We want to build a mobile massage robot: a robot arm on a cart that staff roll up to an ordinary treatment couch. Wellness centres and physio practices can't find enough hands, and they want one machine to serve several rooms. The client lies face down. The robot finds the back by itself, then presses, kneads and glides with a head that also warms the tissue by radio frequency. Couches are 700 mm wide, and the skin can be up to 900 mm above the floor. From the long side of the couch, the head has to cover 600 mm along the body and 400 mm across it, centred on the couch. It presses with up to 60 N and strokes at up to 0.5 m/s. We'll sell heavier tools later, so the arm must also carry 5 kg on its flange besides our own head. That flange has to be ISO 9409-1-50-4-M6. Staff change heads without tools.

The cart must go through a 700 mm doorway, park within 1 m of length and 1.5 m of height, and weigh no more than 110 kg. It mustn't tip while working on a floor that slopes 5°. People will push it with 200 N at a handle and lift it over sills with 400 N on each. It runs from a 230 V socket at 1.3 kW at most. Staff need to be able to stop it from either side, and if the power fails they must get the arm off the client by hand. Rooms are up to 30 °C, and everything gets oil and gel on it and is wiped daily.

We'll make 200 a year. It's a premium product, but that number has to carry its own tooling. We have a machine shop and an assembly hall, and regular suppliers for moulding, forging, extrusion, castings, sheet metal, plastics forming, printing, electronics and drives.

---

**Where the arm has to stand**

I start with the far corner of the treatment area. It lies 550 mm in from the couch's edge and 300 mm to one side. The head hangs 278 mm below the wrist centre, so over skin at 900 mm the wrist is at 1,178 mm. I put the shoulder at 890 mm, level with the cabinet top. With the casters turned out against the couch, the shoulder axis is 197 mm from the couch's edge if it stands at the rear of the cabinet. The corner is then √(747² + 300² + 288²) = 855 mm away. An upper arm of 445 mm and a forearm of 494 mm give 939 mm. With the shoulder 211 mm further forward, over the middle of the cart, the same corner is 1,044 mm away and out of reach. So the arm stands at the rear, and the console overhangs the front.

The first axis leans 20° toward the couch, which brings the shoulder 66 mm nearer to it than the foot. Positioning takes three axes, following the skin takes two, and turning the camera and electrodes takes a sixth. The last three axes meet in one point, so the head can tilt without the wrist centre moving. The upper arm runs beside the joints on one side and the forearm on the other, so the elbow can fold.

**Keeping the wheels on the floor**

An arm at the rear wants to tip the cart. Stretched out with 5 kg, it makes about 135 N m at the shoulder. A wider base is the obvious cure, but the casters with their pedals turned out already span 636 mm, which leaves about 30 mm a side in the doorway. I use steel instead. A block of 60 × 130 × 255 mm weighs 15.6 kg. In the front of the cabinet it stands 445 mm ahead of the rear wheels' contact when they are turned in, and gives 68 N m. Beside the ballast near the middle it would give 35. A 10 kg ballast slab hangs under the 12 mm base plate.

That still doesn't cover everything the drives can do. The controller therefore holds elbow and flange to 750 mm/s, and the flange to 400 mm either side of the cart's middle. Two monitored channels enforce this.

**Six joints in three sizes**

With estimated masses (upper arm 3.2 kg, elbow 3.4, forearm 2.2, wrist 1.6, tool 2.8) and 5 kg at the flange, I get these holding torques:

| Joint | Needs | Lasting | Peak |
|---|---|---|---|
| J1, axis leaning 20° | 135 × sin 20° = 46 N m | 140 | 204 |
| J2 | 135 | 140 | 204 |
| J3 | 62 | 64 | 107 |
| J4 | about 13 | 28 | 80 |
| J5 | 11 | 14 | 36 |
| J6, load near its axis | under 1 | 14 | 36 |

A 70 mm frameless motor gives 1.95 N m. With 28% allowed for losses, J2 needs 135 / (1.95 × 0.72) = 96:1, so I take 100:1. I choose hollow strain wave reducers with their own crossed roller bearings. A planetary gear with a belt would bring backlash to the skin and leave no straight bore for cables. J1's bearing takes the arm's whole moment as tilt, and that must be checked against the supplier's rating.

Reducer, motor, brake and encoders form a cartridge that slides into its housing from the output side. Two cartridges share each T-shaped housing, so three housings and two links make the arm. J2's brake holds 2.5 × 100 = 250 N m, more than 1.8 times the load.

Housings and links are sand cast in A356 with 4 mm walls. Cores make them hollow, and only seats and holes are machined. At 200 a year, die-casting tools for five such shapes wouldn't pay, and milling them from solid would waste most of the block. The links' output screws are reached through openings under flat caps. The caps are printed in nylon powder, which needs no tool.

**Cables**

Power and bus run through the joints as a 5 mm bundle, which twists only in the straight centre tube. In J1 and J4 a guide leaves 7 mm, so the 6 mm sensor and head leads can't join it. They go outside in a 23 mm hose that slides through three clamps and is gripped at a box on the forearm. The hose can snag, but it can be replaced without opening a joint.

**What carries the load**

The covers carry nothing heavy. A frame of 30 × 30 × 2 mm steel tube stands on the base plate and holds a 15 mm arm plate, which is faced and bored after welding so that the foot sits true. At the foot the moment is about 150 N m. Four M8 screws stand 93 mm apart, so each sees 150 / (2 × 0.093) = 0.8 kN. Both pairs of handles are screwed through spacers into steel rails, past the side panels. The lower grips stand 100 mm out from their rails, so 400 N makes 40 N m, and each of the two M6 screws sees 40 / (2 × 0.014) = 1.4 kN.

The covers are 3.5 mm ABS, vacuum formed and routed. Moulds for injection would be large and cost too much for 200 sets. Forming asks for leaning walls and round corners in every hollow. Brackets and trays are bent from 2 mm galvanised sheet. The trays and the brackets that straddle the frame stand 2 mm off each rail, and shims take up the weld's error.

**The head, and letting go**

A depth camera finds the back, and a six-axis sensor measures the force. Four 34 mm stainless electrodes press and warm. One knurled screw holds the head, and its lead ends in a push-pull plug.

A stop button sits on each side. Pressing one cuts the generator at once. The arm stops on a 0.3 s ramp, the brakes close, and after 0.5 s two contactors in series drop the drive supply. If the mains fail, the brakes hold. A button on the forearm and a small battery then free J2 to J6 while staff lift. J1 stays braked, because its axis leans.

**Building and servicing it**

The base comes first, then the frame, foot and top cover. Each housing is wired on the bench, and the arm is built from the foot outward. Trays, rear and front shells, side panels and handles follow. For service, the side panels come off with the handles and four screws each, and each housing's boards lie under one cap.

**Against the brief**

- Doorway: met, 636 mm at the pedals.
- Parking: met, under 0.9 m long and about 1.3 m high.
- Mass: 87 kg is my estimate. The sum of the pieces gives 100 kg. Both are under 110, and the first cart will be weighed.
- Treatment area: met with the head upright, 855 mm needed of 939. Tilted outward at the far corners it needs more, and that is to be tested.
- 60 N: met. The skin's reaction relieves J2. Alone it makes at most 60 × 0.855 = 51 of J2's 140 N m, and 60 × 0.494 = 30 of J3's 64. If the force sensor fails, the drives could press with more than 204 / 0.855 = 239 N, as the arm's weight adds to J2's peak and the lever is shorter near the cart. The two monitored channels therefore limit the force too, to 120 N, by the motor currents and not by that sensor. The currents also carry the gears' friction, so how closely they hold that limit is to be tested.
- 5 kg besides the head: to be tested. By the estimated masses, J2 and J3 have only about 4% and 3% in hand for holding at full stretch. The hose, or a load's centre 40 mm further out, can use up J3's. Acceleration uses their peak torque. If the weighed parts leave J3 short, it needs a larger reducer.
- 0.5 m/s: met, the limit is 0.75. Outward at the far corner J3 turns at 0.5 × 0.855 / (0.445 × 0.494 × sin 49°) = 2.6 of its 3.1 rad/s, and the elbow moves at under 0.7 m/s.
- 5° floor: to be tested. I estimate 10° within the safety limits. Outside them a sudden stop could overturn the cart, so it depends on that monitoring.
- Handles: strong enough for both loads. An M6 of class 8.8 bears 11.6 kN, and the rail's twist makes 20,000 / (0.28 × 30 × 8²) = 37 MPa of about 135. The lift over sills is met by the sums. At the upper pair, 400 N on each raises the front wheels. About the front wheels it gives at best 800 × 0.22 = 175 N m, against 100 × 9.81 × 0.345 = 338 from the cart's weight with the arm at rest. So the rear wheels have a second pair of handles, 370 mm up and 465 mm behind the front wheels, where the lift gives 800 × 0.465 = 372 N m. That leaves 10% in hand, which is to be tried on the first cart. At rest the hose's loop hangs about 140 mm above the lower handle. In other poses it sinks, and whether it can catch there is to be tested. A 200 N push sideways with the casters locked can lift a wheel: at the upper handles, 824 mm up, it makes 200 × 0.824 = 165 N m, against 100 × 9.81 × 0.15 = 147 from the parked cart's weight. A sign behind each upper grip forbids it but can't prevent it, so this stays open: the wheels must stand wider or those grips lower, unless the buyer agrees to the sign. At the lower handles the same push makes only 200 × 0.37 = 74 N m.
- 1.3 kW: met in lasting use. The controller holds the drives to 15 A, which is 720 W, plus 30 W for the brakes and 240 W for the rest: 990 W before losses, or 1,100 W with 10% lost. At the 21 A that the drive supply can give, brakes included, the sum would be 1,248 / 0.9 = 1,387 W, which passes 1.3 kW for a moment. The controller therefore caps the peak at 18 A, which makes (864 + 270) / 0.9 = 1,260 W and has to be measured.
- Rooms at 30 °C: to be tested. A fan cools the cabinet. In shoulder and elbow I allow the castings 50 °C, and 5 W at 5 K/W then puts the drive boards at about 75 °C. Those 50 °C, the wrist's heat and the cabinet's air flow have yet to be worked out.
- Stopping from either side: met, by a button 737 mm up on each.
- Freeing the client: to be tested. I estimate a lift of 130 N. What a 5 kg tool adds must be worked out.
- Flange and head change: met, with four M6 on a 50 mm circle, a 31.5 mm pilot, and a thumb screw at the head.
- Finding the back and warming: not shown. Camera and 60 W generator are drawn, but the search and the heating dose must be worked out and tried.
- Oil, gel and wiping: missed at the head, otherwise to be tested. The arm has gaskets, O-rings and lip seals, but the head has open air holes for its fan. They must be closed and its cooling worked out again, which may cost heating power. The cabinet's vents and speaker grille are open too, and need baffles unless a spill test clears them.
- Cost: not costed. The tooling's share at 200 a year is needed before release.

The arm has no mechanical end stops. The controller alone limits its travel, and it keeps J6 to ±170° to spare the outer leads.

The model below doesn't have the closed head yet. It must be in it before release.

design.py (build123d, millimetres) builds the pieces and their assembly, and ends with product, the parts list, where each made piece names the folder of its shop programs. Its other words: bodies: what moves as one, the first standing still; joins: how the copies of a body hold; joints: a tree, each at 0 in the pose drawn; couples: gears, screws, belts and cables; cables: drawn only; order: each copy with the way it comes from, and how far; show: about six seconds of the product at work; yearly: how many are made in a year; spec: the ratings, loads, sizes and flows of such a product; drives: what moves each axis; tools: tool points with their payload; unit: two parts of one bought reducer or screw. Part 1 of 5:

FILE: design.py
"""Mobile massage robot: a cart on four casters with a six-axis arm on a tilted pedestal."""
import math
from bisect import bisect
from collections import defaultdict
from functools import cache
from itertools import accumulate
from typing import NamedTuple

from build123d import *


# Axes. x runs from the console to the rear; angles count from upright toward the rear.
SHOULDER = Vector(211, 0, 890)
BASE_TILT, UPPER_ANGLE, FORE_ANGLE, TOOL_ANGLE = 20, -49, 92, 180
UPPER_ARM, FOREARM = 445, 494
CAMERA_TURN = 4

LOW = (Align.CENTER, Align.CENTER, Align.MIN)
HIGH = (Align.CENTER, Align.CENTER, Align.MAX)
X, Y, Z = Vector(1, 0, 0), Vector(0, 1, 0), Vector(0, 0, 1)


PITCH = {2: 0.4, 2.5: 0.45, 3: 0.5, 4: 0.7, 5: 0.8, 6: 1, 8: 1.25, 12: 1.75, 22: 1, 25: 1.5}
CLEAR = {2: 2.2, 2.5: 2.7, 3: 3.4, 4: 4.5, 5: 5.5, 6: 6.6, 8: 9}
HEAD = {2: 3.8, 2.5: 4.5, 3: 5.5, 4: 7, 5: 8.5, 6: 10, 8: 13}
KEY = {2: 1.5, 2.5: 2, 3: 2.5, 4: 3, 5: 4, 6: 5, 8: 6}
LEAD_IN, BOND, PRESS, SOFT_PRESS, BEARING_PRESS = 0.5, 0.05, 0.02, 0.08, 0.01  # bearing seats are ground to m5


class Pattern(NamedTuple):
    """Screws of one size, evenly on a circle."""
    circle: float
    count: int
    screw: float
    first: float = 0

    def points(self, z=0.0):
        return [polar(self.circle / 2, self.first + 360 * k / self.count, z) for k in range(self.count)]


class Size(NamedTuple):
    """One size of twin joint: a T-shaped housing with one drive in its barrel and one in its neck.
    z is a drive's axis, 0 at the seat of the reducer's flange, with the output toward +z."""
    gear: int  # frame size of the strain wave reducer
    barrel: float  # housing: outside diameter
    seat: float  # from the neck's axis to the barrel's seat
    neck: float  # from the barrel's axis to the neck's seat
    waist: float  # least diameter of the neck
    mouth: float  # diameter of the neck at its seat
    blend: float  # radius between neck and barrel
    slant: tuple  # where the cap begins behind the neck's axis: away from the neck, and at the neck
    end: float  # the cap's face behind the neck's axis
    face: float  # diameter of that face
    cap_screws: Pattern
    band: float  # width of the seam band
    flange: tuple  # reducer: diameter and thickness
    flange_screws: Pattern
    body: float
    depth: float  # of the body below the seat
    reach: float  # of the output above the seat
    output: float
    output_screws: Pattern
    hub: tuple  # the input's diameter, its pilot and its bore
    hub_screws: Pattern
    stator: float  # motor
    gap: float
    rotor: float  # the rotor's bore
    stack: float
    winding: float
    bearing: tuple  # the rotor's rear bearing: bore, outside, width
    case_screws: Pattern
    brake: tuple  # diameter, length
    brake_screws: Pattern
    encoder: float  # diameter of its rings
    tube: tuple  # centre tube: diameter, wall

    @property
    def hub_t(self):
        return 2 if self.gear == 14 else 3

    @property
    def stack_z(self):
        return -self.depth - self.hub_t - self.hub_screws.screw - 0.5

    @property
    def bearing_z(self):
        return self.stack_z - self.stack - self.winding - 1

    @property
    def case_z(self):
        return self.bearing_z - self.bearing[2] - 1

    @property
    def brake_z(self):
        return self.case_z - self.brake[1]

    @property
    def grip(self):
        """Thread that the flange's screws take in the housing."""
        return 2 * self.flange_screws.screw + 1

    @property
    def pin(self):
        """The dowel that clocks a link on the output: diameter and length."""
        return (4, 10) if self.gear == 14 else (6, 12)

    @property
    def pin_at(self):
        return polar(self.output / 2 - self.pin[0], 180 / self.output_screws.count, self.reach)

    @property
    def lead(self):
        """Diameter of a motor core (0.5 or 1.5 mm2, PTFE), and of the hole for all three in their sleeve."""
        return (1.5, 4.5) if self.gear == 14 else (2.2, 6)


LARGE = Size(25, 114, 51, 150, 96, 114, 10, (8, 70), 95, 76, Pattern(102, 3, 3, 60), 11.5,
             (111, 7), Pattern(102, 12, 4, 15), 90, 22, 20, 76, Pattern(56, 12, 4), (51, 21, 17), Pattern(45.5, 4, 2.5),
             70, 51, 40, 30, 5, (20, 32, 7), Pattern(77, 4, 4, 45), (68, 11), Pattern(58, 3, 3), 30, (15, 1))
MEDIUM = Size(20, 98, 45, 110, 86, 98, 8, (38, 80), 105, 66, Pattern(86, 3, 3, 60), 10,
              (95, 6), Pattern(84, 12, 3, 15), 74, 16, 18, 62, Pattern(38, 8, 4), (44, 21, 17), Pattern(38.5, 4, 2.5),
              60, 43, 33, 20, 4, (20, 32, 7), Pattern(66.8, 4, 3, 45), (56, 11), Pattern(48, 3, 3), 30, (15, 1))
SMALL = Size(14, 76, 52, 84, 71, 71, 6, (-2, 46), 60, 54, Pattern(65, 2, 2.5), 9,
             (68, 5), Pattern(62, 8, 3, 22.5), 54, 13, 15, 44, Pattern(24, 8, 3), (31, 15, 13), Pattern(26.8, 4, 2),
             44, 30, 22, 10, 3, (15, 24, 5), Pattern(48.8, 4, 2.5, 45), (40, 8), Pattern(35, 3, 2), 22, (12, 1))
SHORT = MEDIUM._replace(stack=8)  # J4: its short motor leaves the harness room to turn behind J3's
SEAM = 0.5  # running gap beside each band
PIN_OUT = 5  # the force sensor's dowels stand so far out of their seats
HUB_PIN_SEAT = 5.5  # each hub's dowel is pressed so deep into its floor, and slips into the reducer's output


def heading(angle):
    return Vector(math.sin(math.radians(angle)), 0, math.cos(math.radians(angle)))


def polar(radius, angle, z=0.0):
    return Vector(radius * math.cos(math.radians(angle)), radius * math.sin(math.radians(angle)), z)


def frame(origin, x_dir, z_dir):
    return Location(Plane(origin, x_dir, z_dir))


ELBOW = SHOULDER + heading(UPPER_ANGLE) * UPPER_ARM
WRIST = ELBOW + heading(FORE_ANGLE) * FOREARM
J1 = frame(SHOULDER - heading(BASE_TILT) * LARGE.neck, Y, -heading(BASE_TILT))
J2 = frame(SHOULDER - Y * LARGE.seat, -heading(BASE_TILT), -Y)
J3 = frame(ELBOW - Y * MEDIUM.seat, heading(FORE_ANGLE), -Y)
J4 = frame(ELBOW + heading(FORE_ANGLE) * MEDIUM.neck, Y, heading(FORE_ANGLE))
J5 = frame(WRIST + Y * SMALL.seat, heading(TOOL_ANGLE), Y)
J6 = frame(WRIST + heading(TOOL_ANGLE) * SMALL.neck, -Y, heading(TOOL_ANGLE))
UPPER = frame(SHOULDER, heading(UPPER_ANGLE), heading(UPPER_ANGLE).cross(Y))
FORE = frame(ELBOW, heading(FORE_ANGLE), heading(FORE_ANGLE).cross(Y))


# Flowing shapes: lofts through rings of points

def eased(rings, count):
    """So many rings at even steps through the given ones, with the corners cut: a loft through uneven rings bulges."""
    mix = lambda a, b, t: [tuple(u + (v - u) * t for u, v in zip(p, q)) for p, q in zip(a, b)]
    rings = [[tuple(p) for p in ring] for ring in rings]
    for _ in range(3):
        rings = [rings[0], *[mix(a, b, t) for a, b in zip(rings, rings[1:]) for t in (0.25, 0.75)][1:-1], rings[-1]]
    run = [0, *accumulate(sum(map(math.dist, a, b)) for a, b in zip(rings, rings[1:]))]
    spots = [(min(bisect(run, s := run[-1] * k / (count - 1)), len(run) - 1) - 1, s) for k in range(count)]
    return [[Vector(p) for p in mix(rings[i], rings[i + 1], (s - run[i]) / (run[i + 1] - run[i]))] for i, s in spots]


def skin(rings, wall=0.0):
    """A smooth solid through closed rings, or the room that lies one wall inside it. The first and last ring are flat."""
    wires, last, count = [], len(rings) - 1, len(rings[0])
    for k, ring in enumerate(rings):
        points = []
        for i, p in enumerate(ring):
            along = (ring[(i + 1) % count] - p).normalized() + (p - ring[i - 1]).normalized()
            if k in (0, last):
                across = sum((a.cross(b) for a, b in zip(ring, ring[1:] + ring[:1])), Vector())
            else:
                across = (rings[k + 1][i] - p).normalized() + (p - rings[k - 1][i]).normalized()
            points.append(p - along.cross(across).normalized() * wall)
        wires.append(Wire([Edge.make_spline(points, periodic=True, parameters=list(range(count + 1)))]))
    return Solid.make_loft(wires)


def both_sides(half):
    """A whole ring from its +y half, which starts at +x and ends at -x on the centre plane."""
    return half + [Vector(p.X, -p.Y, p.Z) for p in half[-2:0:-1]]


def beam_ring(x, y0, y1, half, power, grow=0.0):
    """A link's section at x: y0 to y1 across, twice half high, an ellipse at power 2 and squarer above."""
    points = []
    for k in range(24):
        c, s = math.cos(math.radians(15 * k + 7.5)), math.sin(math.radians(15 * k + 7.5))
        r = (abs(c) ** power + abs(s) ** power) ** (-1 / power)
        lean = 1 - 0.06 * abs(r * s)  # draft toward both sides of the parting
        points.append(Vector(x, (y0 + y1) / 2 + ((y1 - y0) / 2 + grow) * r * c * lean, (half + grow) * r * s))
    return points


def rounded_outline(corners):
    """A face through corners (u, v) or (u, v, radius)."""
    with BuildSketch() as outline:
        with BuildLine():
            Polyline(*[c[:2] for c in corners], close=True)
        make_face()
        for c in corners:
            if len(c) > 2 and c[2] > 0:
                fillet(outline.vertices().sort_by_distance((c[0], c[1], 0))[0], c[2])
    return outline.sketch.face()


def turned(corners, axis=Axis.Z):
    """A solid of revolution: corners are (radius, z) about Z, (radius, y) about Y, (x, radius) about X."""
    plane = Plane.XZ if axis == Axis.Z else Plane.XY
    return Solid.revolve(plane * rounded_outline(corners), 360, axis)


def across(face, y0, y1):
    """A face drawn in x and z, run across the cart from y0 to y1."""
    return Solid.extrude(Plane.XZ.offset(-y0) * face, Y * (y1 - y0))


def rod(d, z0, z1, at=Location()):
    """A cylinder on the z axis of at."""
    return at * Solid.make_cylinder(d / 2, abs(z1 - z0), Plane.XY.offset(min(z0, z1)))


def block(x0, x1, y0, y1, z0, z1):
    return Solid.make_box(abs(x1 - x0), abs(y1 - y0), abs(z1 - z0), Plane((min(x0, x1), min(y0, y1), min(z0, z1))))


def ring(outer, inner, z0, z1):
    return turned([(inner / 2, z0), (outer / 2, z0), (outer / 2, z1), (inner / 2, z1)])


def oblong(w, h, r):
    return rounded_outline([(sx * w / 2, sy * h / 2, r) for sx, sy in ((1, 1), (-1, 1), (-1, -1), (1, -1))])


def facing(point, way):
    """A place at point whose z axis points that way."""
    return Location(Plane(Vector(point), z_dir=Vector(way)))


def tapped(d, depth, at):
    """A blind tapped hole below at: the thread, and the tap drill three pitches deeper."""
    core, floor = (d - PITCH[d]) / 2, -depth - 3 * PITCH[d]
    return at * turned([(0, 0), (d / 2, 0), (d / 2, -depth), (core, -depth), (core, floor), (0, floor)])


def bore(d, depth, at=Location()):
    """A seat below at, with its lead-in."""
    return at * turned([(0, 0), (d / 2 + LEAD_IN, 0), (d / 2, -LEAD_IN), (d / 2, -depth), (0, -depth)])


def pin_seat(pin, at, fit=-PRESS):
    """The hole below at that holds a short dowel."""
    return rod(pin[0] + fit, 0, PIN_OUT - pin[1], at)


def pin_hole(pin, at):
    """The hole above at that slips over that dowel."""
    return rod(pin[0] + 0.02, 0, PIN_OUT + 0.5, at)


def hub_pin_seat(g):
    """The hole in a hub's floor that holds its dowel."""
    return rod(g.pin[0] - PRESS, 0, HUB_PIN_SEAT, Pos(g.pin_at))


def between(edges, *groups):
    """The edges that lie on one shape of each group."""
    return [edge for edge in edges if all(any(shape.shell().distance_to(edge @ t) < 0.02 for shape in shapes) for t in (0.3, 0.7) for shapes in groups)]


def cut(*shapes):
    """Takes the shapes out of the piece that is being built."""
    add(list(shapes), mode=Mode.SUBTRACT)


FLIP = Rot(180, 0, 0)


# Cabinet skin
CROWN_Y, CROWN_Z, CROWN_R = 168, 560, 2300  # widest place of the sides, and their radius
TOP_Z, REAR_X, EDGE_R = 890, 258, 13
SLOPE_X, SLOPE_END_Z = 10, 728  # the top falls from here to this height at the rear
CONSOLE_X, CONSOLE_SLOPE = -213, 24  # the screen's slope begins here
COLUMN = [(-25, 168), (-70, 165), (-110, 160), (-142, 152), (-168, 141), (-189, 126), (-207, 108), (-221, 86), (-230, 60), (-234, 30), (-236, 0)]
NOSE = [(-50, 168), (-125, 166), (-200, 162), (-260, 157), (-305, 149), (-342, 138), (-367, 126), (-376, 104), (-376, 70), (-376, 35), (-376, 0)]
FLANK = [(400, 0), (395, 80), (365, 135), (300, 152), (230, 159), (160, 164), (90, 167), (30, 168)]
OVERHANG = [(130, 0), (230, 0), (330, 0), (430, 0), (510, 0), (570, 0), (615, 0.01), (650, 0.06), (678, 0.16), (700, 0.33), (718, 0.53), (732, 0.73),
            (741, 0.87), (747, 0.915), (756, 0.935), (775, 0.96), (810, 1), (860, 1.04), (930, 1.08)]  # height, share of the nose's outline
SILL = [(-300, 244), (-170, 214, 400), (-40, 168, 150), (300, 168)]  # lower edge of the cabinet


def side_profile(inset):
    """The cabinet seen from the side."""
    drop = 250 * math.tan(math.radians(CONSOLE_SLOPE))
    face = rounded_outline([(CONSOLE_X - 250, 140), (180, 140), (249, 205, 100), (REAR_X, 420, 1500), (REAR_X, SLOPE_END_Z, 180), (SLOPE_X, TOP_Z, 90), (CONSOLE_X, TOP_Z, 60), (CONSOLE_X - 250, TOP_Z - drop)])
    return Face(face.outer_wire().offset_2d(-inset)) if inset else face


@cache
def cabinet_body(inset=0.0):
    rings = []
    for z, share in OVERHANG:
        narrow = 1 - (z - CROWN_Z) ** 2 / (2 * CROWN_R * CROWN_Y)
        half = FLANK + [(a + (c - a) * share, b + (d - b) * share) for (a, b), (c, d) in zip(COLUMN, NOSE)]
        rings.append(both_sides([Vector(x, y * narrow, z) for x, y in half]))
    body = (skin(eased(rings, 60), inset) & across(side_profile(inset), -250, 250)).solid()
    flank = body.faces().filter_by(GeomType.BSPLINE)
    return body.fillet(EDGE_R - inset, [e for e in flank.edges() if e.center().Z > 141 + inset])


# Base cover
BASE_Z, BASE_TOP, DECK_Z = 120, 157, 164.5
BASE_EDGE, BASE_BLEND, BASE_DRAFT, RAMP = 18, 34, 3, 0.335
BASE_RIM = [(222, 90, 150), (353, 207, 34), (300, 259, 34), (182, 144, 170), (-180, 144, 130), (-303, 244, 34), (-351, 186, 34), (-248, 96, 130)]


def mirrored(corners):
    return rounded_outline(corners + [(x, -y, r) for x, y, r in corners[::-1]])


def base_height(x, y):
    """The cover's top: level along the legs, and rising to meet the cabinet's lower edge."""
    soft = lambda v: 10 * math.log(1 + math.exp(v / 10))
    outside = soft(138 * (((max(-x - 90, 0) / 146) ** 2.4 + (abs(y) / 140) ** 2.4) ** (1 / 2.4) - 1))
    return BASE_TOP + (DECK_Z - BASE_TOP + RAMP * soft(SILL[2][0] - x)) / (1 + (outside / BASE_BLEND) ** 2) ** 1.3


@cache
def base_body(inset=0.0):
    def point(x, y):
        up = Vector(base_height(x - 0.5, y) - base_height(x + 0.5, y), base_height(x, y - 0.5) - base_height(x, y + 0.5), 1)
        return Vector(x, y, base_height(x, y)) - up.normalized() * inset

    ys = list(range(-288, 289, 16))
    top = Shell.make_loft([Wire([Edge.make_spline([point(x, y) for y in ys], parameters=ys)]) for x in range(-384, 385, 16)]).face()
    rim = Face(mirrored(BASE_RIM).outer_wire().offset_2d(-inset)) if inset else mirrored(BASE_RIM)
    wall = Solid.extrude_taper(Pos(0, 0, BASE_Z - 16) * rim, Z * 136, BASE_DRAFT)
    body = (wall & Solid.extrude(top, -Z * 200)).solid()
    return body.fillet(BASE_EDGE - inset, [e for e in body.edges() if e.bounding_box().min.Z > BASE_Z])


# Drives: each is a cartridge of reducer, motor, brake and encoders, pushed into its housing from the output side
BOARD_D, BOARD_FLATS, BOARD_T, BOARD_BORE = 58, 51, 1.6, 12  # the flats keep 3 mm off the cast bosses in the wrist
BOARD_SCREWS = Pattern(48, 3, 3, 60)
BOARD_POSTS = BOARD_SCREWS._replace(first=30)  # the wrist's stand-offs and the necks' cable guides, seen from the drive
# Every lead ends in a keyed plug: XT30 for the bus in and out, MR30 for the motor, JST for the rest. The power plugs' cores leave sideways
POWER_PLUGS, BUS_PITCH, PHASE_PITCH, POWER_PLUG_W = {"in": (1.4, 20.7), "out": (-9.9, 20.7), "motor": (24, 0)}, 5, 3.5, 5.2
PLUGS = {"bus A": (-18.5, -10), "bus B": (-7, -20.5), "brake": (-21.5, 9), "encoder": (-13.5, 14.5)}
POWER_PLUG_H, CORE_H, PLUG_H = 15, 13, 8  # above the board: a mated power plug, its cores, and a mated JST plug
# In shoulder and elbow each board lies on an aluminium plate, with a gap pad under its bridge; the plates stand on two bosses of the casting
HEAT_PLATE_T, PAD_T, HEAT_PAD, PILLAR, HEAT_SEAT = 3, 4, (7.5, 20, 11), (8, 18, 10), {25: -94.5, 20: -92}  # pad: from x, to x, half width; pillar: flats, length, stud
HEAT_BOSS, SPOT_FACE = (12, 14), 14  # diameter and length; the cutter that faces it
WRIST_POSTS, CABLE_PLATE_T = (20, 6, 20), 1.5  # the wrist's stand-offs: under its cable plate, its inner board and its outer board
BUNDLE_D, SOCKET_GRIP, LINER_L = 5, 12, 20  # the harness's three leads side by side; the socket that is moulded on their end; the centre tubes' liners
GUIDE_T, GUIDE_GAP, GUIDE_BORE, GUIDE_FLARE, GUIDE_NOSE, TIE_X, TIE = 3.3, 0.7, 7, 7, 6, 19, (2.5, 1)
LEAD_ANGLE, SPIGOT = 90, 2
READER_Z, READER_T, RING_T, AIR_GAP = 3, 4, 2, 0.5  # behind the brake
ENCODER_L, RING_HUB, COLLAR = READER_Z + READER_T + AIR_GAP + RING_T, 3, (0.5, 2)  # the centre tube's collar: height and length


def reader_screws(g):
    return Pattern(g.encoder + 6, 2, 2, 160)


def lead_point(g, z=0.0):
    """Where the motor's leads pass through case and brake."""
    return polar(g.brake_screws.circle / 2, LEAD_ANGLE, z)


def case_screw_length(g):
    return {LARGE: 60, MEDIUM: 50, SHORT: 35, SMALL: 30}[g]


def make_reducer_housing(g):
    """A closed unit: its flexspline, teeth, rollers and shaft seals are left out"""
    r, floor, low = g.body / 2, 4, -g.depth + SPIGOT
    with BuildPart() as case:
        add(turned([(g.hub[0] / 2 + 0.5, -g.depth), (g.stator / 2, -g.depth), (g.stator / 2, low), (r - 0.5, low), (r, low + 0.5), (r, 0), (g.flange[0] / 2, 0), (g.flange[0] / 2, g.flange[1]),
                    (r, g.flange[1]), (r, g.reach - 2.5), (g.output / 2 + 0.4, g.reach - 2.5), (g.output / 2 + 0.4, floor), (g.hub[1] / 2 + 2, floor), (g.hub[1] / 2 + 2, -g.depth + 5.5), (g.hub[0] / 2 + 0.5, -g.depth + 5.5)]))
        cut(*[rod(CLEAR[g.flange_screws.screw], 0, g.flange[1], Pos(p)) for p in g.flange_screws.points()])
        cut(*[rod(g.case_screws.screw, low, low + 10, Pos(p)) for p in g.case_screws.points()])
    return case.part


def make_reducer_output(g):
    with BuildPart() as disc:
        hole, (collar, long) = (g.tube[0] + BOND) / 2, COLLAR
        seat = tube_span(g)[1] - long
        add(turned([(hole, 4.3), (g.output / 2, 4.3), (g.output / 2, g.reach - 0.5), (g.output / 2 - 0.5, g.reach), (hole + collar + 0.2, g.reach), (hole + collar + 0.2, seat), (hole, seat)]))
        cut(*[rod(g.output_screws.screw, g.reach, g.reach - 9.5, Pos(p)) for p in g.output_screws.points()], rod(g.pin[0] + 0.02, 0, HUB_PIN_SEAT - g.pin[1] - 0.5, Pos(g.pin_at)))
    return disc.part


def make_reducer_input(g):
    d, pilot, hole = g.hub
    with BuildPart() as shaft:
        add(turned([(pilot / 2, -g.depth), (d / 2, -g.depth), (d / 2, -g.depth + 5.2), (pilot / 2 + 1.7, -g.depth + 5.2), (pilot / 2 + 1.7, 4), (hole / 2, 4), (hole / 2, -g.depth + 2.5), (pilot / 2, -g.depth + 2.5)]))
        cut(*[rod(g.hub_screws.screw, -g.depth, -g.depth + 5.2, Pos(p)) for p in g.hub_screws.points()])
    return shaft.part


def make_stator(g):
    with BuildPart() as stack:
        add(ring(g.stator, g.gap, g.stack_z, g.stack_z - g.stack))
        with Locations((0, 0, g.stack_z)), PolarLocations(g.gap / 2, 18):
            Box(2.4, 1.2, g.stack, align=HIGH, mode=Mode.SUBTRACT)  # slot mouths
    return stack.part


def make_windings(g):
    inner, outer = g.gap / 2 + 1.3, g.stator / 2 - 2
    with BuildPart() as windings:
        for z, way in ((g.stack_z, 1), (g.stack_z - g.stack, -1)):
            add(turned([(inner, z), (outer, z), (outer, z + way * g.winding, 1), (inner, z + way * g.winding, 1)]))
    return windings.part


def make_rotor(g):
    with BuildPart() as rotor:
        add(ring(g.gap - 1, g.rotor, g.stack_z, g.stack_z - g.stack))
        chamfer(rotor.edges().filter_by(GeomType.CIRCLE).group_by(SortBy.RADIUS)[0], LEAD_IN)
        with Locations((0, 0, g.stack_z)), PolarLocations(g.gap / 2 - 0.5, 20):
            Box(3, 0.5, g.stack, align=HIGH, mode=Mode.SUBTRACT)  # between the magnets
    return rotor.part


def rotor_shaft_outline(g):
    """Outside and bore of the hollow shaft, as (radius, z) from its front end back."""
    pilot, flange, seat, stub = (g.hub[1] - 0.03) / 2, g.hub[0] / 2, (g.rotor - 0.03) / 2, (g.bearing[0] + BEARING_PRESS) / 2
    front, back, stack_end = -g.depth + SPIGOT, g.brake_z - AIR_GAP - RING_T, g.stack_z - g.stack
    outside = [(pilot - 0.3, front), (pilot, front - 0.3), (pilot, -g.depth), (flange, -g.depth), (flange, -g.depth - g.hub_t), (g.rotor / 2 + 0.4, -g.depth - g.hub_t), (g.rotor / 2 + 0.4, g.stack_z), (seat, g.stack_z),
               (seat, stack_end + LEAD_IN), (seat - LEAD_IN, stack_end), (stub + 1.4, stack_end), (stub + 1.4, g.bearing_z), (stub, g.bearing_z), (stub, back + 0.4), (stub - 0.4, back)]
    return outside, [(g.hub[2] / 2, front), (g.hub[2] / 2, back)]


def make_rotor_shaft(g):
    outside, inside = rotor_shaft_outline(g)
    with BuildPart() as shaft:
        add(turned(outside + inside[::-1]))
        cut(*[rod(CLEAR[g.hub_screws.screw], -g.depth, -g.depth - g.hub_t, Pos(p)) for p in g.hub_screws.points()])
    return shaft.part


def motor_case_outline(g):
    r, stator, bearing, front = min(g.body / 2 - 0.2, g.case_screws.circle / 2 + 3.5), (g.stator + BOND) / 2, (g.bearing[1] + BOND) / 2, -g.depth + SPIGOT
    inside = [(stator + 0.3, front), (stator, front - 0.3), (stator, g.stack_z - g.stack), (stator - 1, g.stack_z - g.stack), (stator - 1, g.bearing_z), (bearing + LEAD_IN, g.bearing_z), (bearing, g.bearing_z - LEAD_IN), (bearing, g.case_z)]
    return [(r, front), (r, g.case_z + 0.3), (r - 0.3, g.case_z)], inside


def make_motor_case(g):
    outside, inside = motor_case_outline(g)
    with BuildPart() as case:
        add(turned(outside + inside[::-1]))
        cut(*[rod(CLEAR[g.case_screws.screw], g.case_z, 0, Pos(p)) for p in g.case_screws.points()])
        cut(*[rod(g.brake_screws.screw, g.case_z, g.bearing_z, Pos(p)) for p in g.brake_screws.points()])
        cut(rod(g.lead[1], g.case_z, g.bearing_z, Pos(lead_point(g))))
        if g is SMALL:
            cut(*[tapped(3, 6, Pos(p) * FLIP) for p in BOARD_POSTS.points(g.case_z)])
    return case.part


def make_bearing_ring(g, outer):
    """A sealed ball bearing as its two rings"""
    d, big, width = g.bearing
    with BuildPart() as race:
        split_at = d + (big - d) * 0.32
        add(ring(big, split_at + 0.4, 0, width) if outer else ring(split_at, d, 0, width))
    return race.part


def make_brake(g):
    """The coil, springs and plates of a spring-applied brake; z = 0 is its rear face."""
    d, length = g.brake
    with BuildPart() as brake:
        add(turned([(g.bearing[0] / 2 + 3.3, 0), (d / 2 - 0.5, 0), (d / 2, 0.5), (d / 2, length - 4), (d / 2 - 1, length - 4), (d / 2 - 1, length - 2), (d / 2, length - 2), (d / 2, length), (g.bearing[0] / 2 + 3.3, length)]))
        cut(*[rod(CLEAR[g.brake_screws.screw], 0, length, Pos(p)) for p in g.brake_screws.points()], rod(g.lead[1], 0, length, Pos(lead_point(g))))
        cut(Rot(0, 0, LEAD_ANGLE) * block(g.brake_screws.circle / 2, d, -2, 2, 0, length))
        cut(*[rod(2, 0, 6, Pos(p)) for p in reader_screws(g).points()])
        if g is not SMALL:
            cut(*[rod(3, 0, 7, Pos(p)) for p in BOARD_POSTS.points()])
    return brake.part


def make_brake_hub(g):
    """It stops on the bearing's inner ring, and the motor's encoder ring stops on it."""
    r, end = g.bearing[0] / 2, g.brake[1] - 0.5
    with BuildPart() as hub:
        add(turned([(r + BOND / 2, RING_HUB), (r + 3, RING_HUB), (r + 3, end), (r + 1.3, end), (r + 1.3, end + 1.5), (r + BOND / 2, end + 1.5)]))
    return hub.part


def make_encoder_reader(g):
    """Reads one ring on each of its faces, and carries the centre tube's rear bearing; z = 0 is the brake's rear face."""
    back = -READER_Z - READER_T
    with BuildPart() as reader:
        add(ring(g.encoder + 10, g.tube[0] + 6, -READER_Z, back))
        add([rod(3.6, 0, -READER_Z, Pos(p)) for p in reader_screws(g).points()])
        cut(*[rod(2.2, 0, back, Pos(p)) for p in reader_screws(g).points()], rod(g.lead[1], 0, back, Pos(lead_point(g))))
    return reader.part


def make_encoder_bearing(g, outer):
    """A 6702 or 6701 as its two rings"""
    d = g.tube[0]
    with BuildPart() as race:
        add(ring(*((d + 6, d + 2.6) if outer else (d + 2.2, d)), -READER_Z, -READER_Z - READER_T))
    return race.part


def make_encoder_ring(g, output):
    """Its hub sets the air gap. The output's ring is pressed on lightly, with the anvil on the centre tube's collar; the motor's slips on and is bonded
    with a removable retaining compound, as no anvil reaches its shaft. Both are drawn off again when the brake is changed."""
    r = (g.tube[0] - BEARING_PRESS if output else g.bearing[0] + BOND) / 2
    face, hub = (RING_T - ENCODER_L, -READER_Z - READER_T) if output else (-AIR_GAP, RING_HUB)
    with BuildPart() as magnet:
        add(turned([(r, hub), (r + 1.1, hub), (r + 1.1, face), (g.encoder / 2, face), (g.encoder / 2, face - RING_T), (r, face - RING_T)]))
    return magnet.part


def tube_span(g):
    return g.brake_z - ENCODER_L, g.reach - 0.5


def tube_outline(g):
    """The ground outside, from the rear end to the collar that stops it in the reducer's output."""
    (back, front), r, (collar, long) = tube_span(g), (g.tube[0] + BEARING_PRESS) / 2, COLLAR
    return [(r - 0.3, back), (r, back + 0.3), (r, front - long), (g.tube[0] / 2 + collar, front - long), (g.tube[0] / 2 + collar, front)]


def make_centre_tube(g):
    with BuildPart() as tube:
        add(turned(tube_outline(g) + [(g.tube[0] / 2 - g.tube[1], z) for z in tube_span(g)[::-1]]))
    return tube.part


def band_outline(g, d):
    inner = g.flange[0] / 2 + BOND
    return [(d / 2, g.band), (d / 2, 0)], [(inner, g.band), (inner, 0.3), (inner + 0.3, 0)]


def make_seam_band(g, d):
    outside, inside = band_outline(g, d)
    with BuildPart() as band:
        add(turned(outside + inside[::-1]))
    return band.part


def make_seam_seal(g):
    """Bonded on the reducer's body. Its thin lip leans the way the link goes on, and is bent in by 0.25 mm, a ninth of its height."""
    r, z = g.body / 2, g.band + 1
    with BuildPart() as seal:
        add(turned([(r + 0.02, z), (r + 0.8, z), (r + 0.8, z + 1.4), (r + 1.9, z + 0.5), (r + 2.25, z + 0.9), (r + 0.8, z + 2.4), (r + 0.02, z + 2.4)]))
    return seal.part


def heat_screws(g):
    return [polar(g.barrel / 2 - CAST_WALL - 8, angle, HEAT_SEAT[g.gear]) for angle in (-38, 38)]


def heat_plate_outline(g):
    """A paddle under the bridge, a wing to each boss and an arm to the third screw; the plugs of the board before it stand between them."""
    ear, (near, far, _) = heat_screws(g)[1], HEAT_PAD
    along = Vector(ear.X, ear.Y).normalized() * HEAT_BOSS[0] / 2
    tips = [(ear.X + along.X + side * along.Y, ear.Y + along.Y - side * along.X, 5.5) for side in (1, -1)]
    with BuildSketch() as outline:
        add(mirrored([(far, 8, 2), *tips, (near, 24.5, 4), (near, 11, 3), (-11, 11, 3), (-11, 4.5, 3), (-28.5, 4.5, 4)]))
        Circle(BOARD_BORE / 2, mode=Mode.SUBTRACT)
        with Locations(*[(p.X, p.Y) for p in heat_screws(g)]):
            Circle(CLEAR[4] / 2, mode=Mode.SUBTRACT)
    return outline.sketch.face()


def make_heat_plate(g):
    with BuildPart() as plate:
        extrude(heat_plate_outline(g), HEAT_PLATE_T, dir=Z)
        cut(*[rod(BOARD_SCREWS.screw, 0, HEAT_PLATE_T, Pos(p)) for p in BOARD_SCREWS.points()])
    return plate.part


def make_heat_pad():
    """Drawn as it sits, squeezed by a fifth"""
    near, far, half = HEAT_PAD
    with BuildPart() as pad:
        add(block(near, far, -half, half, 0, PAD_T))
    return pad.part


def cable_plate_outline():
    """It holds the wrist's harness on the axis, behind J5's centre tube."""
    with BuildSketch() as outline:
        Circle(12)
        with PolarLocations(BOARD_SCREWS.circle / 4, BOARD_SCREWS.count, BOARD_SCREWS.first):
            SlotCenterToCenter(BOARD_SCREWS.circle / 2, 8)
        Circle(BOARD_BORE / 2, mode=Mode.SUBTRACT)
        with Locations(*BOARD_SCREWS.points()):
            Circle(CLEAR[3] / 2, mode=Mode.SUBTRACT)
    return outline.sketch.face()


def make_cable_plate():
    with BuildPart() as plate:
        extrude(cable_plate_outline(), CABLE_PLATE_T, dir=Z)
    return plate.part


GUIDE_FRONT = -ENCODER_L - GUIDE_GAP
GUIDE_BACK = GUIDE_FRONT - GUIDE_T


def make_cable_guide():
    """Screwed to a neck's brake; z = 0 is the brake's rear face. Its nose stands in the turning tube, so the harness bends over a trumpet that stays with it, and is tied down beside it."""
    nose, (wide, thick) = LARGE.tube[0] / 2 - LARGE.tube[1] - GUIDE_GAP, TIE
    with BuildPart() as guide:
        with BuildSketch(Plane.XY.offset(GUIDE_BACK)):
            Circle(13)
            with PolarLocations(BOARD_POSTS.circle / 4, BOARD_POSTS.count, BOARD_POSTS.first):
                SlotCenterToCenter(BOARD_POSTS.circle / 2, 9)
            Rectangle(TIE_X + 4, 12, align=(Align.MIN, Align.CENTER))
        extrude(amount=GUIDE_T)
        add([rod(7, 0, GUIDE_FRONT, Pos(p)) for p in BOARD_POSTS.points()] + [rod(2 * nose, GUIDE_FRONT, GUIDE_NOSE - ENCODER_L)])
        r, tip = GUIDE_BORE / 2, GUIDE_NOSE - ENCODER_L
        cut(turned([(0, tip), (r + 1, tip), (r, tip - 2), (r, GUIDE_BACK, GUIDE_FLARE), (12, GUIDE_BACK), (12, GUIDE_BACK - 1), (0, GUIDE_BACK - 1)]))
        with Locations(*[Pos(p) * FLIP for p in BOARD_POSTS.points(GUIDE_BACK)]):
            CounterBoreHole(CLEAR[3] / 2, 3, 3)
        with Locations(*[(TIE_X, side * (BUNDLE_D + thick) / 2, GUIDE_BACK) for side in (-1, 1)]):
            Box(wide + 0.7, thick + 0.4, GUIDE_T, align=LOW, mode=Mode.SUBTRACT)
    return guide.part


def make_cable_tie():
    """Drawn tight round the harness and the guide's web; its head is left out"""
    (wide, thick), top = TIE, GUIDE_BACK - BUNDLE_D
    loop = lambda t: rounded_outline([(side * (BUNDLE_D / 2 + t), z, r) for side, z, r in ((1, GUIDE_FRONT + t, t), (-1, GUIDE_FRONT + t, t), (-1, top - t, 2 + t), (1, top - t, 2 + t))])
    with BuildPart() as tie:
        extrude(Plane.YZ.offset(TIE_X - wide / 2) * (loop(thick) - loop(0)), wide, dir=X)
    return tie.part


def make_tube_liner(g):
    """A flanged bush, pressed into the rear end of a barrel's centre tube, and too long to leave it past the plate behind; z = 0 is that end."""
    r = (g.tube[0] + SOFT_PRESS) / 2 - g.tube[1]
    with BuildPart() as liner:
        add(turned([(r - 0.3, LINER_L), (r, LINER_L - 1), (r, 0), (r + 1, 0), (r + 1, -0.8), (r - 0.8, -0.8, 1.2), (r - 0.8, LINER_L)]))
    return liner.part


HUB_PLUG = Vector(14, 0, 21)  # where a link's lead leaves its angled plug


def make_hub_connector():
    """The socket on a drive's length of harness and the angled plug of the link's, as one piece; z = 0 is the hub's floor"""
    r = SOCKET_GRIP / 2
    with BuildPart() as connector:
        add([turned([(0, -FLOOR_T), (r, -FLOOR_T), (r, 4), (r + 1, 4), (r + 1, 13), (r, 13), (r, HUB_PLUG.Z + 6, 2), (0, HUB_PLUG.Z + 6)]), rod(8, 0, HUB_PLUG.X, facing((0, 0, HUB_PLUG.Z), X))])
    return connector.part


def make_drive_board():
    with BuildPart() as board:
        Cylinder(BOARD_D / 2, BOARD_T, align=LOW)
        Box(BOARD_D + 2, BOARD_FLATS, 10, mode=Mode.INTERSECT)
        Hole(BOARD_BORE / 2, 10)
        with Locations(*BOARD_SCREWS.points()):
            Hole(1.6, 10)
    return board.part


# Twin joint housings, sand cast
CAST_WALL, CORE_R, STOCK, GASKET_T, CAP_WALL, POST_L = 4, 2.5, 2, 0.8, 3, 8


def neck_frame(g):
    """The neck's drive in the housing's coordinates."""
    return frame((g.neck, 0, -g.seat), -Z, X)


def slant_plane(g):
    """Where the cap meets the housing; its normal points into the cap."""
    a, b = Vector(-g.barrel / 2, 0, -g.seat - g.slant[0]), Vector(g.barrel / 2, 0, -g.seat - g.slant[1])
    return Plane((a + b) / 2, b - a, Y.cross(b - a))


def post_seats(g):
    """Where the cap's posts stand in the housing."""
    plane = slant_plane(g)
    return [Vector(p.X, p.Y, plane.origin.Z + p.X * plane.x_dir.Z / plane.x_dir.X + 4) for p in g.cap_screws.points()]


def post_d(g):
    return 7 if g.cap_screws.screw == 3 else 6


def neck_body(g, inset, end):
    w, r = g.waist / 2 - inset, g.mouth / 2 - inset
    flare = [(g.neck - 54, w, 40), (g.neck - 26, r, 40)] if r > w else []
    return Pos(0, 0, -g.seat) * turned([(0, 0), (0, w), *flare, (end, r, CORE_R if inset else 0), (end, 0)], Axis.X)


@cache
def housing_outside(g):
    with BuildPart() as body:
        add([rod(g.barrel, 30, -g.seat - g.end - 20), neck_body(g, 0, g.neck)])
        fillet(body.edges().filter_by(GeomType.BSPLINE), g.blend)
        cut(rod(g.barrel + 20, 0, 40))
        split(bisect_by=slant_plane(g), keep=Keep.BOTTOM)
    return body.part


@cache
def housing_room(g):
    """What the core leaves free: it runs out through both seats and the cap's opening."""
    land, r, far = g.grip + 6, g.barrel / 2 - CAST_WALL, -g.seat - g.end - 20
    with BuildPart() as room:
        add([turned([(0, -land), (r, -land, CORE_R), (r, far), (0, far)]), neck_body(g, CAST_WALL, g.neck - land)])
        cut(rod(g.barrel - 4, 0, -land))
        add([rod(g.body - 2 * STOCK, 30, -land - 1), rod(g.body - 2 * STOCK, 30, -land - 1, neck_frame(g))])
        cut(*[rod(post_d(g) + 2, 16, -60, Pos(p)) for p in post_seats(g)])
        for p in heat_screws(g) if g is not SMALL else []:
            rib = Pos(p) * Rot(0, 0, math.degrees(math.atan2(p.Y, p.X))) * block(0, 10, -3.5, 3.5, 2, HEAT_BOSS[1] - 1)
            cut(rod(HEAT_BOSS[0], -STOCK, HEAT_BOSS[1], Pos(p)), rib)
    return room.part


def make_housing(g):
    with BuildPart() as housing:
        add(housing_outside(g))
        cut(housing_room(g))
        for at in (Location(), neck_frame(g)):
            cut(bore(g.body + 0.02, g.grip + 6.5, at))
            cut(*[tapped(g.flange_screws.screw, g.grip + 1, at * Pos(p)) for p in g.flange_screws.points()])
        for p in post_seats(g):
            cut(rod(post_d(g), 0, -10, Pos(p)), tapped(g.cap_screws.screw, 8, Pos(p) * FLIP))
        for p in heat_screws(g) if g is not SMALL else []:
            cut(rod(SPOT_FACE, 0, -2 * STOCK, Pos(p)), tapped(4, 8, Pos(p) * FLIP))
    return housing.part


def cap_body(g, inset=0.0):
    r, end, dish = g.barrel / 2 - inset, -g.seat - g.end + inset, g.face / 2 - 8
    face = [(0, end + 1.5)] + ([(dish, end + 1.5)] if inset else [(dish - 2, end + 1.5), (dish, end)])
    return turned([(0, 0), (r, 0), (r, -g.seat - g.slant[1] - 3, 8), (g.face / 2 + 2 - inset * 0.5, end + 1.5 * bool(inset), 4 - inset), *face[::-1]])


def make_joint_cap(g):
    screw = g.cap_screws.screw
    with BuildPart() as cap:
        add(cap_body(g))
        cut(cap_body(g, CAP_WALL).cut(*[rod(HEAD[screw] + 3.1, 20, -120, Pos(p)) for p in post_seats(g)]))
        split(bisect_by=slant_plane(g).offset(GASKET_T), keep=Keep.TOP)
        add([rod(post_d(g) - 0.6, 0, -POST_L - 1, Pos(p)) for p in post_seats(g)])
        for p in post_seats(g):
            cut(rod(CLEAR[screw], 0, -POST_L, Pos(p)), rod(HEAD[screw] + 0.7, -POST_L, -120, Pos(p)))
    return cap.part


def gasket_outline(g):
    """The ring between housing and cap, in the plane of the slant."""
    stretch, outer = 1 / slant_plane(g).x_dir.X, g.barrel / 2 - 0.2
    with BuildSketch() as outline:
        Ellipse(outer * stretch, outer)
        Ellipse((outer - 2.1) * stretch, outer - 2.1, mode=Mode.SUBTRACT)
    return outline.sketch.face()


def make_cap_gasket(g):
    with BuildPart() as gasket:
        extrude(gasket_outline(g), 1, dir=Z)
    return gasket.part


# Links, sand cast
class Hub(NamedTuple):
    """A link's end round a reducer's output, closed by a flat cap. Lengths count from the reducer's seat."""
    g: Size
    end: float  # the cap's seat
    cap: float  # the cap's diameter
    screws: Pattern
    opening: float
    o_ring: float  # its bore: it lies between the opening and the screws
    blend: float  # radius between hub and beam
    slant: float = 0


SHOULDER_HUB, ELBOW_HUB = Hub(LARGE, 101, 94, Pattern(74, 4, 3), 64, 65, 12), Hub(MEDIUM, 88, 80, Pattern(58, 4, 3), 46, 48, 12)
ROOT_HUB, WRIST_HUB = Hub(MEDIUM, 74, 86, Pattern(62, 4, 3), 46, 52, 9, 25), Hub(SMALL, 66, 64, Pattern(48, 4, 3, 45), 36, 38, 12)
CAP_T, HUB_CONE = 7, 30
FLOOR_T, LAND_T, CABLE_HOLE, CORD, WASHER_T = 8, 12, 16, 1.5, 1.5
BEAMS = {  # x, from y, to y, half height, fullness
    "upper": [(0, -141, -70, 48, 2.5), (45, -143, -68, 53, 2.8), (100, -141, -73, 48, 3.3), (180, -137, -77, 44, 3.6), (260, -134, -76, 41, 3.6), (340, -130, -72, 40, 3.4), (400, -127, -64, 43, 2.8), (UPPER_ARM, -123, -62, 40, 2.5)],
    "fore": [(138, -26, 40, 38, 2), (160, -14, 56, 45, 2.1), (185, 12, 76, 47, 2.3), (215, 42, 94, 41, 2.6), (255, 58, 108, 34, 3), (310, 67, 116, 30, 3.6), (380, 71, 117, 27, 3.6), (440, 71, 115, 27, 3.2), (FOREARM, 70, 112, 30, 2.8)]}
HUBS = {"upper": [(SHOULDER_HUB, frame((0, -LARGE.seat, 0), X, -Y)), (ELBOW_HUB, frame((UPPER_ARM, -MEDIUM.seat, 0), X, -Y))],
        "fore": [(ROOT_HUB, frame((MEDIUM.neck, 0, 0), Y, X)), (WRIST_HUB, frame((FOREARM, SMALL.seat, 0), X, Y))]}


def cap_seat(hub):
    """The flat cap's place on its hub."""
    return Pos(0, 0, hub.end) * Rot(0, -hub.slant, 0)


def hub_body(hub):
    r, rim = hub.g.barrel / 2, hub.g.band + SEAM
    if hub.slant:
        body = rod(2 * r, rim, 140).split(Plane(cap_seat(hub)), Keep.BOTTOM)
        return body.fillet(3, body.faces().sort_by(Axis.Z)[-1].edges())
    return turned([(0, rim), (r, rim), (r, hub.end - HUB_CONE, 60), (hub.cap / 2 + 2, hub.end, 2), (0, hub.end)])


def hub_room(hub):
    r, floor, land = hub.g.barrel / 2 - CAST_WALL, hub.g.reach + FLOOR_T + STOCK, hub.end - LAND_T
    if hub.slant:
        room = rod(2 * r, floor, 140).split(Plane(cap_seat(hub)).offset(-LAND_T), Keep.BOTTOM)
        return room.fillet(CORE_R, room.faces().filter_by(GeomType.PLANE).edges())
    taper = ((hub.g.barrel - hub.cap) / 2 - 2) * (1 - LAND_T / HUB_CONE)
    return turned([(0, floor), (r, floor, CORE_R), (r, hub.end - HUB_CONE, 60), (r - taper, land, CORE_R), (0, land)])


@cache
def beam_body(link, inset=0.0):
    return skin(eased([beam_ring(*row) for row in BEAMS[link]], 20), inset)


@cache
def link_outside(link):
    with BuildPart() as body:
        add(beam_body(link))
        for hub, at in HUBS[link]:
            add(at * hub_body(hub))
            fillet(between(body.edges(), [beam_body(link)], [at * hub_body(hub)]), hub.blend)
    return body.part

@cache
def link_room(link):
    """What the core leaves free: the beam, and each hub between its floor and the land for its cap."""
    with BuildPart() as room:
        add([beam_body(link, CAST_WALL)] + [at * hub_room(hub) for hub, at in HUBS[link]])
        for hub, at in HUBS[link]:
            g = hub.g
            cut(rod(g.barrel - 2, 0, g.reach + FLOOR_T + STOCK, at), rod(hub.cap + 12, -LAND_T, 30, at * cap_seat(hub)))
            add(rod(hub.opening - 2 * STOCK, g.reach + FLOOR_T + 6, hub.end + 40, at))
    return room.part


def hub_cuts(g):
    """The machined end of a link that sits on a reducer's output."""
    rim, step = g.band + SEAM, g.reach - 2
    return [bore(g.body + 4, step - rim, Pos(0, 0, rim) * FLIP), bore(g.output + 0.03, 2, Pos(0, 0, step) * FLIP), rod(CABLE_HOLE, 0, g.reach + FLOOR_T + 3), hub_pin_seat(g),
            *[rod(CLEAR[g.output_screws.screw], g.reach, g.reach + FLOOR_T + 3, Pos(p)) for p in g.output_screws.points()]]


def make_link(link):
    with BuildPart() as arm:
        add(link_outside(link))
        cut(link_room(link))
        for hub, at in HUBS[link]:
            cut(*[at * shape for shape in hub_cuts(hub.g)])
            cut(rod(hub.opening, hub.g.reach + FLOOR_T, hub.end + 16, at))
            if hub.slant:
                cut(rod(hub.cap + 2, 0, 25, at * cap_seat(hub)))
            cut(*[tapped(3, 8, at * cap_seat(hub) * Pos(p)) for p in hub.screws.points()])
    return arm.part


def washer_outline(g):
    """One steel ring under all of a link's output screws: it spreads their load on the casting."""
    with BuildSketch() as outline:
        Circle(g.output_screws.circle / 2 + 3.75)
        Circle(g.output_screws.circle / 2 - 5, mode=Mode.SUBTRACT)
        with Locations(*g.output_screws.points()):
            Circle(CLEAR[g.output_screws.screw] / 2, mode=Mode.SUBTRACT)
    return outline.sketch.face()


def make_washer_ring(g):
    with BuildPart() as washer:
        extrude(washer_outline(g), WASHER_T, dir=Z)
    return washer.part


def make_link_cap(hub):
    groove = hub.o_ring / 2
    with BuildPart() as cap:
        add(turned([(0, 3), (hub.opening / 2 - 5, 3), (hub.opening / 2 - 2, 0), (groove - 0.25, 0), (groove - 0.25, 1.15), (groove + 1.75, 1.15), (groove + 1.75, 0), (hub.cap / 2, 0), (hub.cap / 2, CAP_T, 3.5), (0, CAP_T)]))
        with Locations(*hub.screws.points(CAP_T)):
            CounterBoreHole(1.7, 3, 3.5)
    return cap.part


def make_o_ring(hole):
    with BuildPart() as cord:
        Torus((hole + CORD) / 2, CORD / 2)
    return cord.part


# The foot: J1's output stands on it
FOOT_D, FOOT_Z, FOOT_T, FOOT_BORE, FOOT_PILOT = 150, 44, 12, 68, (76, 3)
FOOT_SCREWS, PIN_D = Pattern(132, 4, 8, 45), 6
FOOT_PIN, FOOT_SLOT = polar(FOOT_SCREWS.circle / 2, 0), 1.5  # the pilot centres the foot; the dowel only clocks it, in a radial slot


def hub_outline(g):
    """The bore of a turned hub, from its rim to its floor."""
    rim, step, wide, pilot = g.band + SEAM, g.reach - 2, g.body / 2 + 2, (g.output + 0.03) / 2
    return [(wide + LEAD_IN, rim), (wide, rim + LEAD_IN), (wide, step), (pilot + LEAD_IN, step), (pilot, step + LEAD_IN), (pilot, g.reach), (CABLE_HOLE / 2, g.reach), (CABLE_HOLE / 2, g.reach + FLOOR_T)]


def foot_outline():
    g, pilot, end = LARGE, (FOOT_PILOT[0] - 0.03) / 2, FOOT_Z + FOOT_PILOT[1]
    outside = [(g.mouth / 2, g.band + SEAM), (g.mouth / 2, FOOT_Z - FOOT_T), (FOOT_D / 2 - 1, FOOT_Z - FOOT_T), (FOOT_D / 2, FOOT_Z - FOOT_T + 1), (FOOT_D / 2, FOOT_Z),
               (pilot, FOOT_Z), (pilot, end - LEAD_IN), (pilot - LEAD_IN, end)]
    return outside, hub_outline(g) + [(FOOT_BORE / 2, g.reach + FLOOR_T), (FOOT_BORE / 2, end)]


def foot_slot():
    with BuildSketch() as outline:
        with Locations(FOOT_PIN):
            SlotCenterToCenter(FOOT_SLOT, PIN_D + 0.02)
    return outline.sketch.face()


def make_foot():
    outside, inside = foot_outline()
    with BuildPart() as foot:
        add(turned(outside + inside[::-1]))
        cut(*[rod(CLEAR[4], 0, FOOT_Z, Pos(p)) for p in LARGE.output_screws.points()])
        cut(*[rod(CLEAR[8], 0, FOOT_Z, Pos(p)) for p in FOOT_SCREWS.points()], hub_pin_seat(LARGE))
        extrude(foot_slot(), FOOT_Z, dir=Z, mode=Mode.SUBTRACT)
    return foot.part


# The tool, in J6's coordinates: z runs down toward the client, x toward the camera
TOOL = J6 * Rot(0, 0, 90 + CAMERA_TURN)
FLANGE_D, FLANGE_Z, FLANGE_PILOT = 63, 32, 31.5  # ISO 9409-1-50-4-M6
FLANGE_SCREWS = Pattern(50, 4, 6, 45)
CAMERA_D, CAMERA_Z, BLOCK_W, BLOCK_X, BACK_W, BACK_X = 97, (11, 78), 86, 66, 46, -54
WEB_T, CAVITY_D, POCKET, POCKET_X, COVER_T = 12, 82, (74, 48), 48, 4
CAMERA_MID = sum(CAMERA_Z) / 2
COVER_SCREWS = [(y, z) for y in (-35, 35) for z in (-27, 27)]
WINDOWS = [(-22, 13, 12), (0, 13, 9), (22, 13, 12), (0, -7, 15)]  # across, up, diameter
CAMERA_FACE = frame((BLOCK_X, 0, CAMERA_MID), -Y, X)
CAMERA_LEAD, HEAD_WAY, SENSOR_LEAD = Vector(52.5, -33, 0), Vector(40.5, 34.5, 0), frame((BACK_X, 0, 58), Y, -X)
USB_D, USB_HOLE, WAY_D, SENSOR_HOLE, CAMERA_SCREWS = 4, 6, 8.5, 13, (-22, 22)  # the head's lead has a way of its own, walled off from the camera
SENSOR_D, SENSOR_Z, SENSOR_SEAT, SENSOR_PILOT, SENSOR_PLUG = 78, (FLANGE_Z + WEB_T, 72), 3, (16, 2), (10, 25)
SENSOR_TAIL = Vector(20, 0, 8)  # where the lead leaves its angled plug
SENSOR_SCREWS, COUPLING_SCREWS = Pattern(67, 4, 4, 22.5), Pattern(36, 4, 4, 45)
SENSOR_PIN, SENSOR_PINS = (4, 10), (polar(SENSOR_SCREWS.circle / 2, 0, SENSOR_Z[0]), polar(COUPLING_SCREWS.circle / 2, 180, SENSOR_Z[1]))
HEAD_D, HEAD_NECK, HEAD_Z, SOCKET_D, SOCKET_Z, LOCK_Z, LOCK_ANGLE = 102, 84, (111, 181), 60, 88, 97, -90
HEAD_SCREWS, PLATE_SCREWS, ELECTRODES = Pattern(68, 3, 3, 15), Pattern(77, 4, 2.9), Pattern(56, 4, 4, 45)
PLATE_D, PLATE_T, ELECTRODE_D, STALK_D, TIP_Z, HEAD_BOARD_D = 88, 4, 34, 16, 194, 68
EYE_D, EYE_WINDOW, PLATE_GASKET = 12, (15, 0.5), (PLATE_D + 0.4, PLATE_D - 3.6, 1)  # an infrared sensor looks at the skin between the electrodes
PROBE_D, PROBE_AT, PROBE_DEPTH, PROBE_HOLE, PROBE_PLUG = 2.5, 5.5, 11, 3, (10.8, -1)  # a thermistor in each electrode, 2 mm under its face, toward the opposite pole
HEAD_LEAD_Z, LEAD_D, BOOT_HOLE, HEAD_SEAM = 127, 6, 8, (0.6, 0.5)  # the seams round the shell: width and depth
HEAD_FAN, BULKHEAD_Z, HEAD_PLUG, HEAD_FAN_PLUG, RF_PLUG = Pattern(32 * math.sqrt(2), 2, 2.9, 45), (133, 135), (0, 9.5), (-10.5, 0), (0, -25)
HEAD_PIN, PIN_SEAT, STUD_L, CONNECTOR_D = Vector(22.5, 0, SOCKET_Z), 7, 17, 12
CONNECTOR_PITCH, CONNECTOR_THREAD = 1, 8


def tool_flange_outline():
    g = SMALL
    pilot = (FLANGE_PILOT + 0.01) / 2
    return [(FLANGE_D / 2, g.band + SEAM), (FLANGE_D / 2, FLANGE_Z - LEAD_IN), (FLANGE_D / 2 - LEAD_IN, FLANGE_Z)], hub_outline(g) + [(pilot, g.reach + FLOOR_T), (pilot, FLANGE_Z - LEAD_IN), (pilot + LEAD_IN, FLANGE_Z)]


def make_tool_flange():
    outside, inside = tool_flange_outline()
    with BuildPart() as flange:
        add(turned(outside + inside[::-1]))
        cut(*[rod(CLEAR[3], 0, SMALL.reach + FLOOR_T, Pos(p)) for p in SMALL.output_screws.points()], hub_pin_seat(SMALL))
        cut(*[tapped(6, 12, Pos(p)) for p in FLANGE_SCREWS.points(FLANGE_Z)], rod(PIN_D - PRESS, 0, -PIN_SEAT, Pos(FLANGE_SCREWS.circle / 2, 0, FLANGE_Z)))
    return flange.part


@cache
def camera_outline():
    with BuildSketch() as outline:
        Circle(CAMERA_D / 2)
        Rectangle(BLOCK_X, BLOCK_W, align=(Align.MIN, Align.CENTER))
        Rectangle(-BACK_X, BACK_W, align=(Align.MAX, Align.CENTER))
        corners = outline.vertices()
        fillet([v for v in corners if BACK_X < v.X < BLOCK_X and abs(v.Y) > 1], 10.5)
        fillet([v for v in outline.vertices() if v.X in (BACK_X, BLOCK_X)], 3)
    return outline.sketch.face()


def make_camera_housing():
    with BuildPart() as housing:
        extrude(Pos(0, 0, CAMERA_Z[0]) * camera_outline(), CAMERA_Z[1] - CAMERA_Z[0], dir=Z)
        cut(bore(FLANGE_D + 0.05, FLANGE_Z - CAMERA_Z[0], Pos(0, 0, CAMERA_Z[0]) * FLIP), rod(CAVITY_D, SENSOR_Z[0] + SENSOR_SEAT, CAMERA_Z[1]))
        cut(bore(SENSOR_D + 0.05, SENSOR_SEAT, Pos(0, 0, SENSOR_Z[0] + SENSOR_SEAT)), rod(24, 0, CAMERA_Z[1]), pin_seat(SENSOR_PIN, Pos(SENSOR_PINS[0])))
        with Locations(*FLANGE_SCREWS.points(SENSOR_Z[0])):
            CounterBoreHole(CLEAR[6] / 2, 5.5, 6.5, WEB_T)
        cut(rod(PIN_D + 0.02, FLANGE_Z, SENSOR_Z[0], Pos(FLANGE_SCREWS.circle / 2, 0, 0)))
        cut(*[tapped(4, 8, Pos(p)) for p in SENSOR_SCREWS.points(SENSOR_Z[0])])
        extrude(CAMERA_FACE * oblong(*POCKET, 6.5), BLOCK_X - POCKET_X, dir=-X, mode=Mode.SUBTRACT)
        cut(*[tapped(3, 7, CAMERA_FACE * Pos(u, v)) for u, v in COVER_SCREWS])
        cut(*[tapped(3, 6, CAMERA_FACE * Pos(u, 0, POCKET_X - BLOCK_X)) for u in CAMERA_SCREWS])
        cut(rod(USB_HOLE, CAMERA_Z[0], CAMERA_Z[0] + 16, Pos(CAMERA_LEAD)), rod(SENSOR_HOLE, 0, -16, SENSOR_LEAD), rod(WAY_D, *CAMERA_Z, Pos(HEAD_WAY)))
        for z, way in zip(CAMERA_Z, (1, -1)):
            cut(rod(CONNECTOR_D, z, z + way * (CONNECTOR_THREAD + 2), Pos(HEAD_WAY)), rod(CONNECTOR_D - CONNECTOR_PITCH, z, z + way * (CONNECTOR_THREAD + 5), Pos(HEAD_WAY)))
    return housing.part


def make_camera_cover():
    with BuildPart() as cover:
        extrude(oblong(BLOCK_W - 6, CAMERA_Z[1] - CAMERA_Z[0] - 2, 5), COVER_T, dir=Z)
        with Locations(*[(u, v, COVER_T) for u, v in COVER_SCREWS]):
            Hole(CLEAR[3] / 2)
        for u, v, d in WINDOWS:
            with Locations((u, v, COVER_T)):
                Hole(d / 2)
    return cover.part


def make_depth_camera():
    floor = POCKET_X - BLOCK_X
    with BuildPart() as camera:
        add([block(-30, 30, -10, 6, floor, floor + 3), block(-14, 14, -18, 4, floor, -1), block(-29, 29, 4, 20, floor, -1)])
        add(block(28, 36.5, -16, -6, floor, floor + 8))  # its socket lies straight under the hole, which passes the lead's 4-pole JST SH plug
        add([rod(d - 0.6, -1, COVER_T - 1, Pos(u, v)) for u, v, d in WINDOWS])
        cut(*[rod(CLEAR[3], floor, floor + 3, Pos(u, 0)) for u in CAMERA_SCREWS])
    return camera.part


def make_force_sensor():
    z0, z1 = SENSOR_Z
    with BuildPart() as sensor:
        add(turned([(6, z0), (SENSOR_D / 2, z0), (SENSOR_D / 2, z1 - 4), (27, z1 - 4), (27, z1 - 6), (26, z1 - 6), (26, z1), (6, z1)]))
        with Locations(*SENSOR_SCREWS.points(z1 - 4)):
            CounterBoreHole(CLEAR[4] / 2, 4, 6)
        cut(*[rod(4, z1, z1 - 9, Pos(p)) for p in COUPLING_SCREWS.points()], bore(SENSOR_PILOT[0], SENSOR_PILOT[1] + 0.5, Pos(0, 0, z1)))
        cut(pin_hole(SENSOR_PIN, Pos(SENSOR_PINS[0])), pin_seat(SENSOR_PIN, Pos(SENSOR_PINS[1]), 0.02), rod(SENSOR_PLUG[0] + 0.1, 0, -SENSOR_PLUG[1], SENSOR_LEAD))
    return sensor.part


def make_sensor_plug():
    """It is pushed through the housing's wall into the sunk socket, once the sensor is screwed down."""
    r, depth = SENSOR_PLUG[0] / 2, SENSOR_PLUG[1]
    with BuildPart() as plug:
        add([turned([(0, -depth), (r - 0.5, -depth), (r, 0.5 - depth), (r, SENSOR_TAIL.Z + 6, 1.5), (0, SENSOR_TAIL.Z + 6)]), rod(8, 0, SENSOR_TAIL.X, facing((0, 0, SENSOR_TAIL.Z), X))])
    return plug.part


def coupling_outline():
    top, r, pilot, end = SENSOR_Z[1], HEAD_NECK / 2, (SENSOR_PILOT[0] - 0.03) / 2, SENSOR_Z[1] - SENSOR_PILOT[1]
    outside = [(pilot - 0.3, end), (pilot, end + 0.3), (pilot, top), (25, top), (25, CAMERA_Z[1] + 1.5), (46, CAMERA_Z[1] + 1.5), (46, SOCKET_Z - 3), (r, SOCKET_Z + 1), (r, HEAD_Z[0])]
    return outside, [(6, end), (6, SOCKET_Z), (SOCKET_D / 2, SOCKET_Z), (SOCKET_D / 2, HEAD_Z[0] - 1), (SOCKET_D / 2 + 1, HEAD_Z[0])]


LOCK = facing(polar(HEAD_NECK / 2, LOCK_ANGLE, LOCK_Z), polar(1, LOCK_ANGLE))


def make_coupling():
    outside, inside = coupling_outline()
    with BuildPart() as coupling:
        add(turned(outside + inside[::-1]))
        with Locations(*COUPLING_SCREWS.points(SOCKET_Z)):
            CounterBoreHole(CLEAR[4] / 2, 4, 6)
        cut(rod(5, 1, -15, LOCK), rod(PIN_D - PRESS, 0, -PIN_SEAT, Pos(HEAD_PIN)), pin_hole(SENSOR_PIN, Pos(SENSOR_PINS[1])))
    return coupling.part


def make_lock_screw():
    """A knurled M5 thumb screw; its tip stands in the groove of the head's plug, and a dowel takes the torque."""
    with BuildPart() as screw:
        add(turned([(0, -14), (2, -14), (2.5, -13.5), (2.5, 1), (4.5, 1), (4.5, 6, 1), (0, 6)]))
    return screw.part
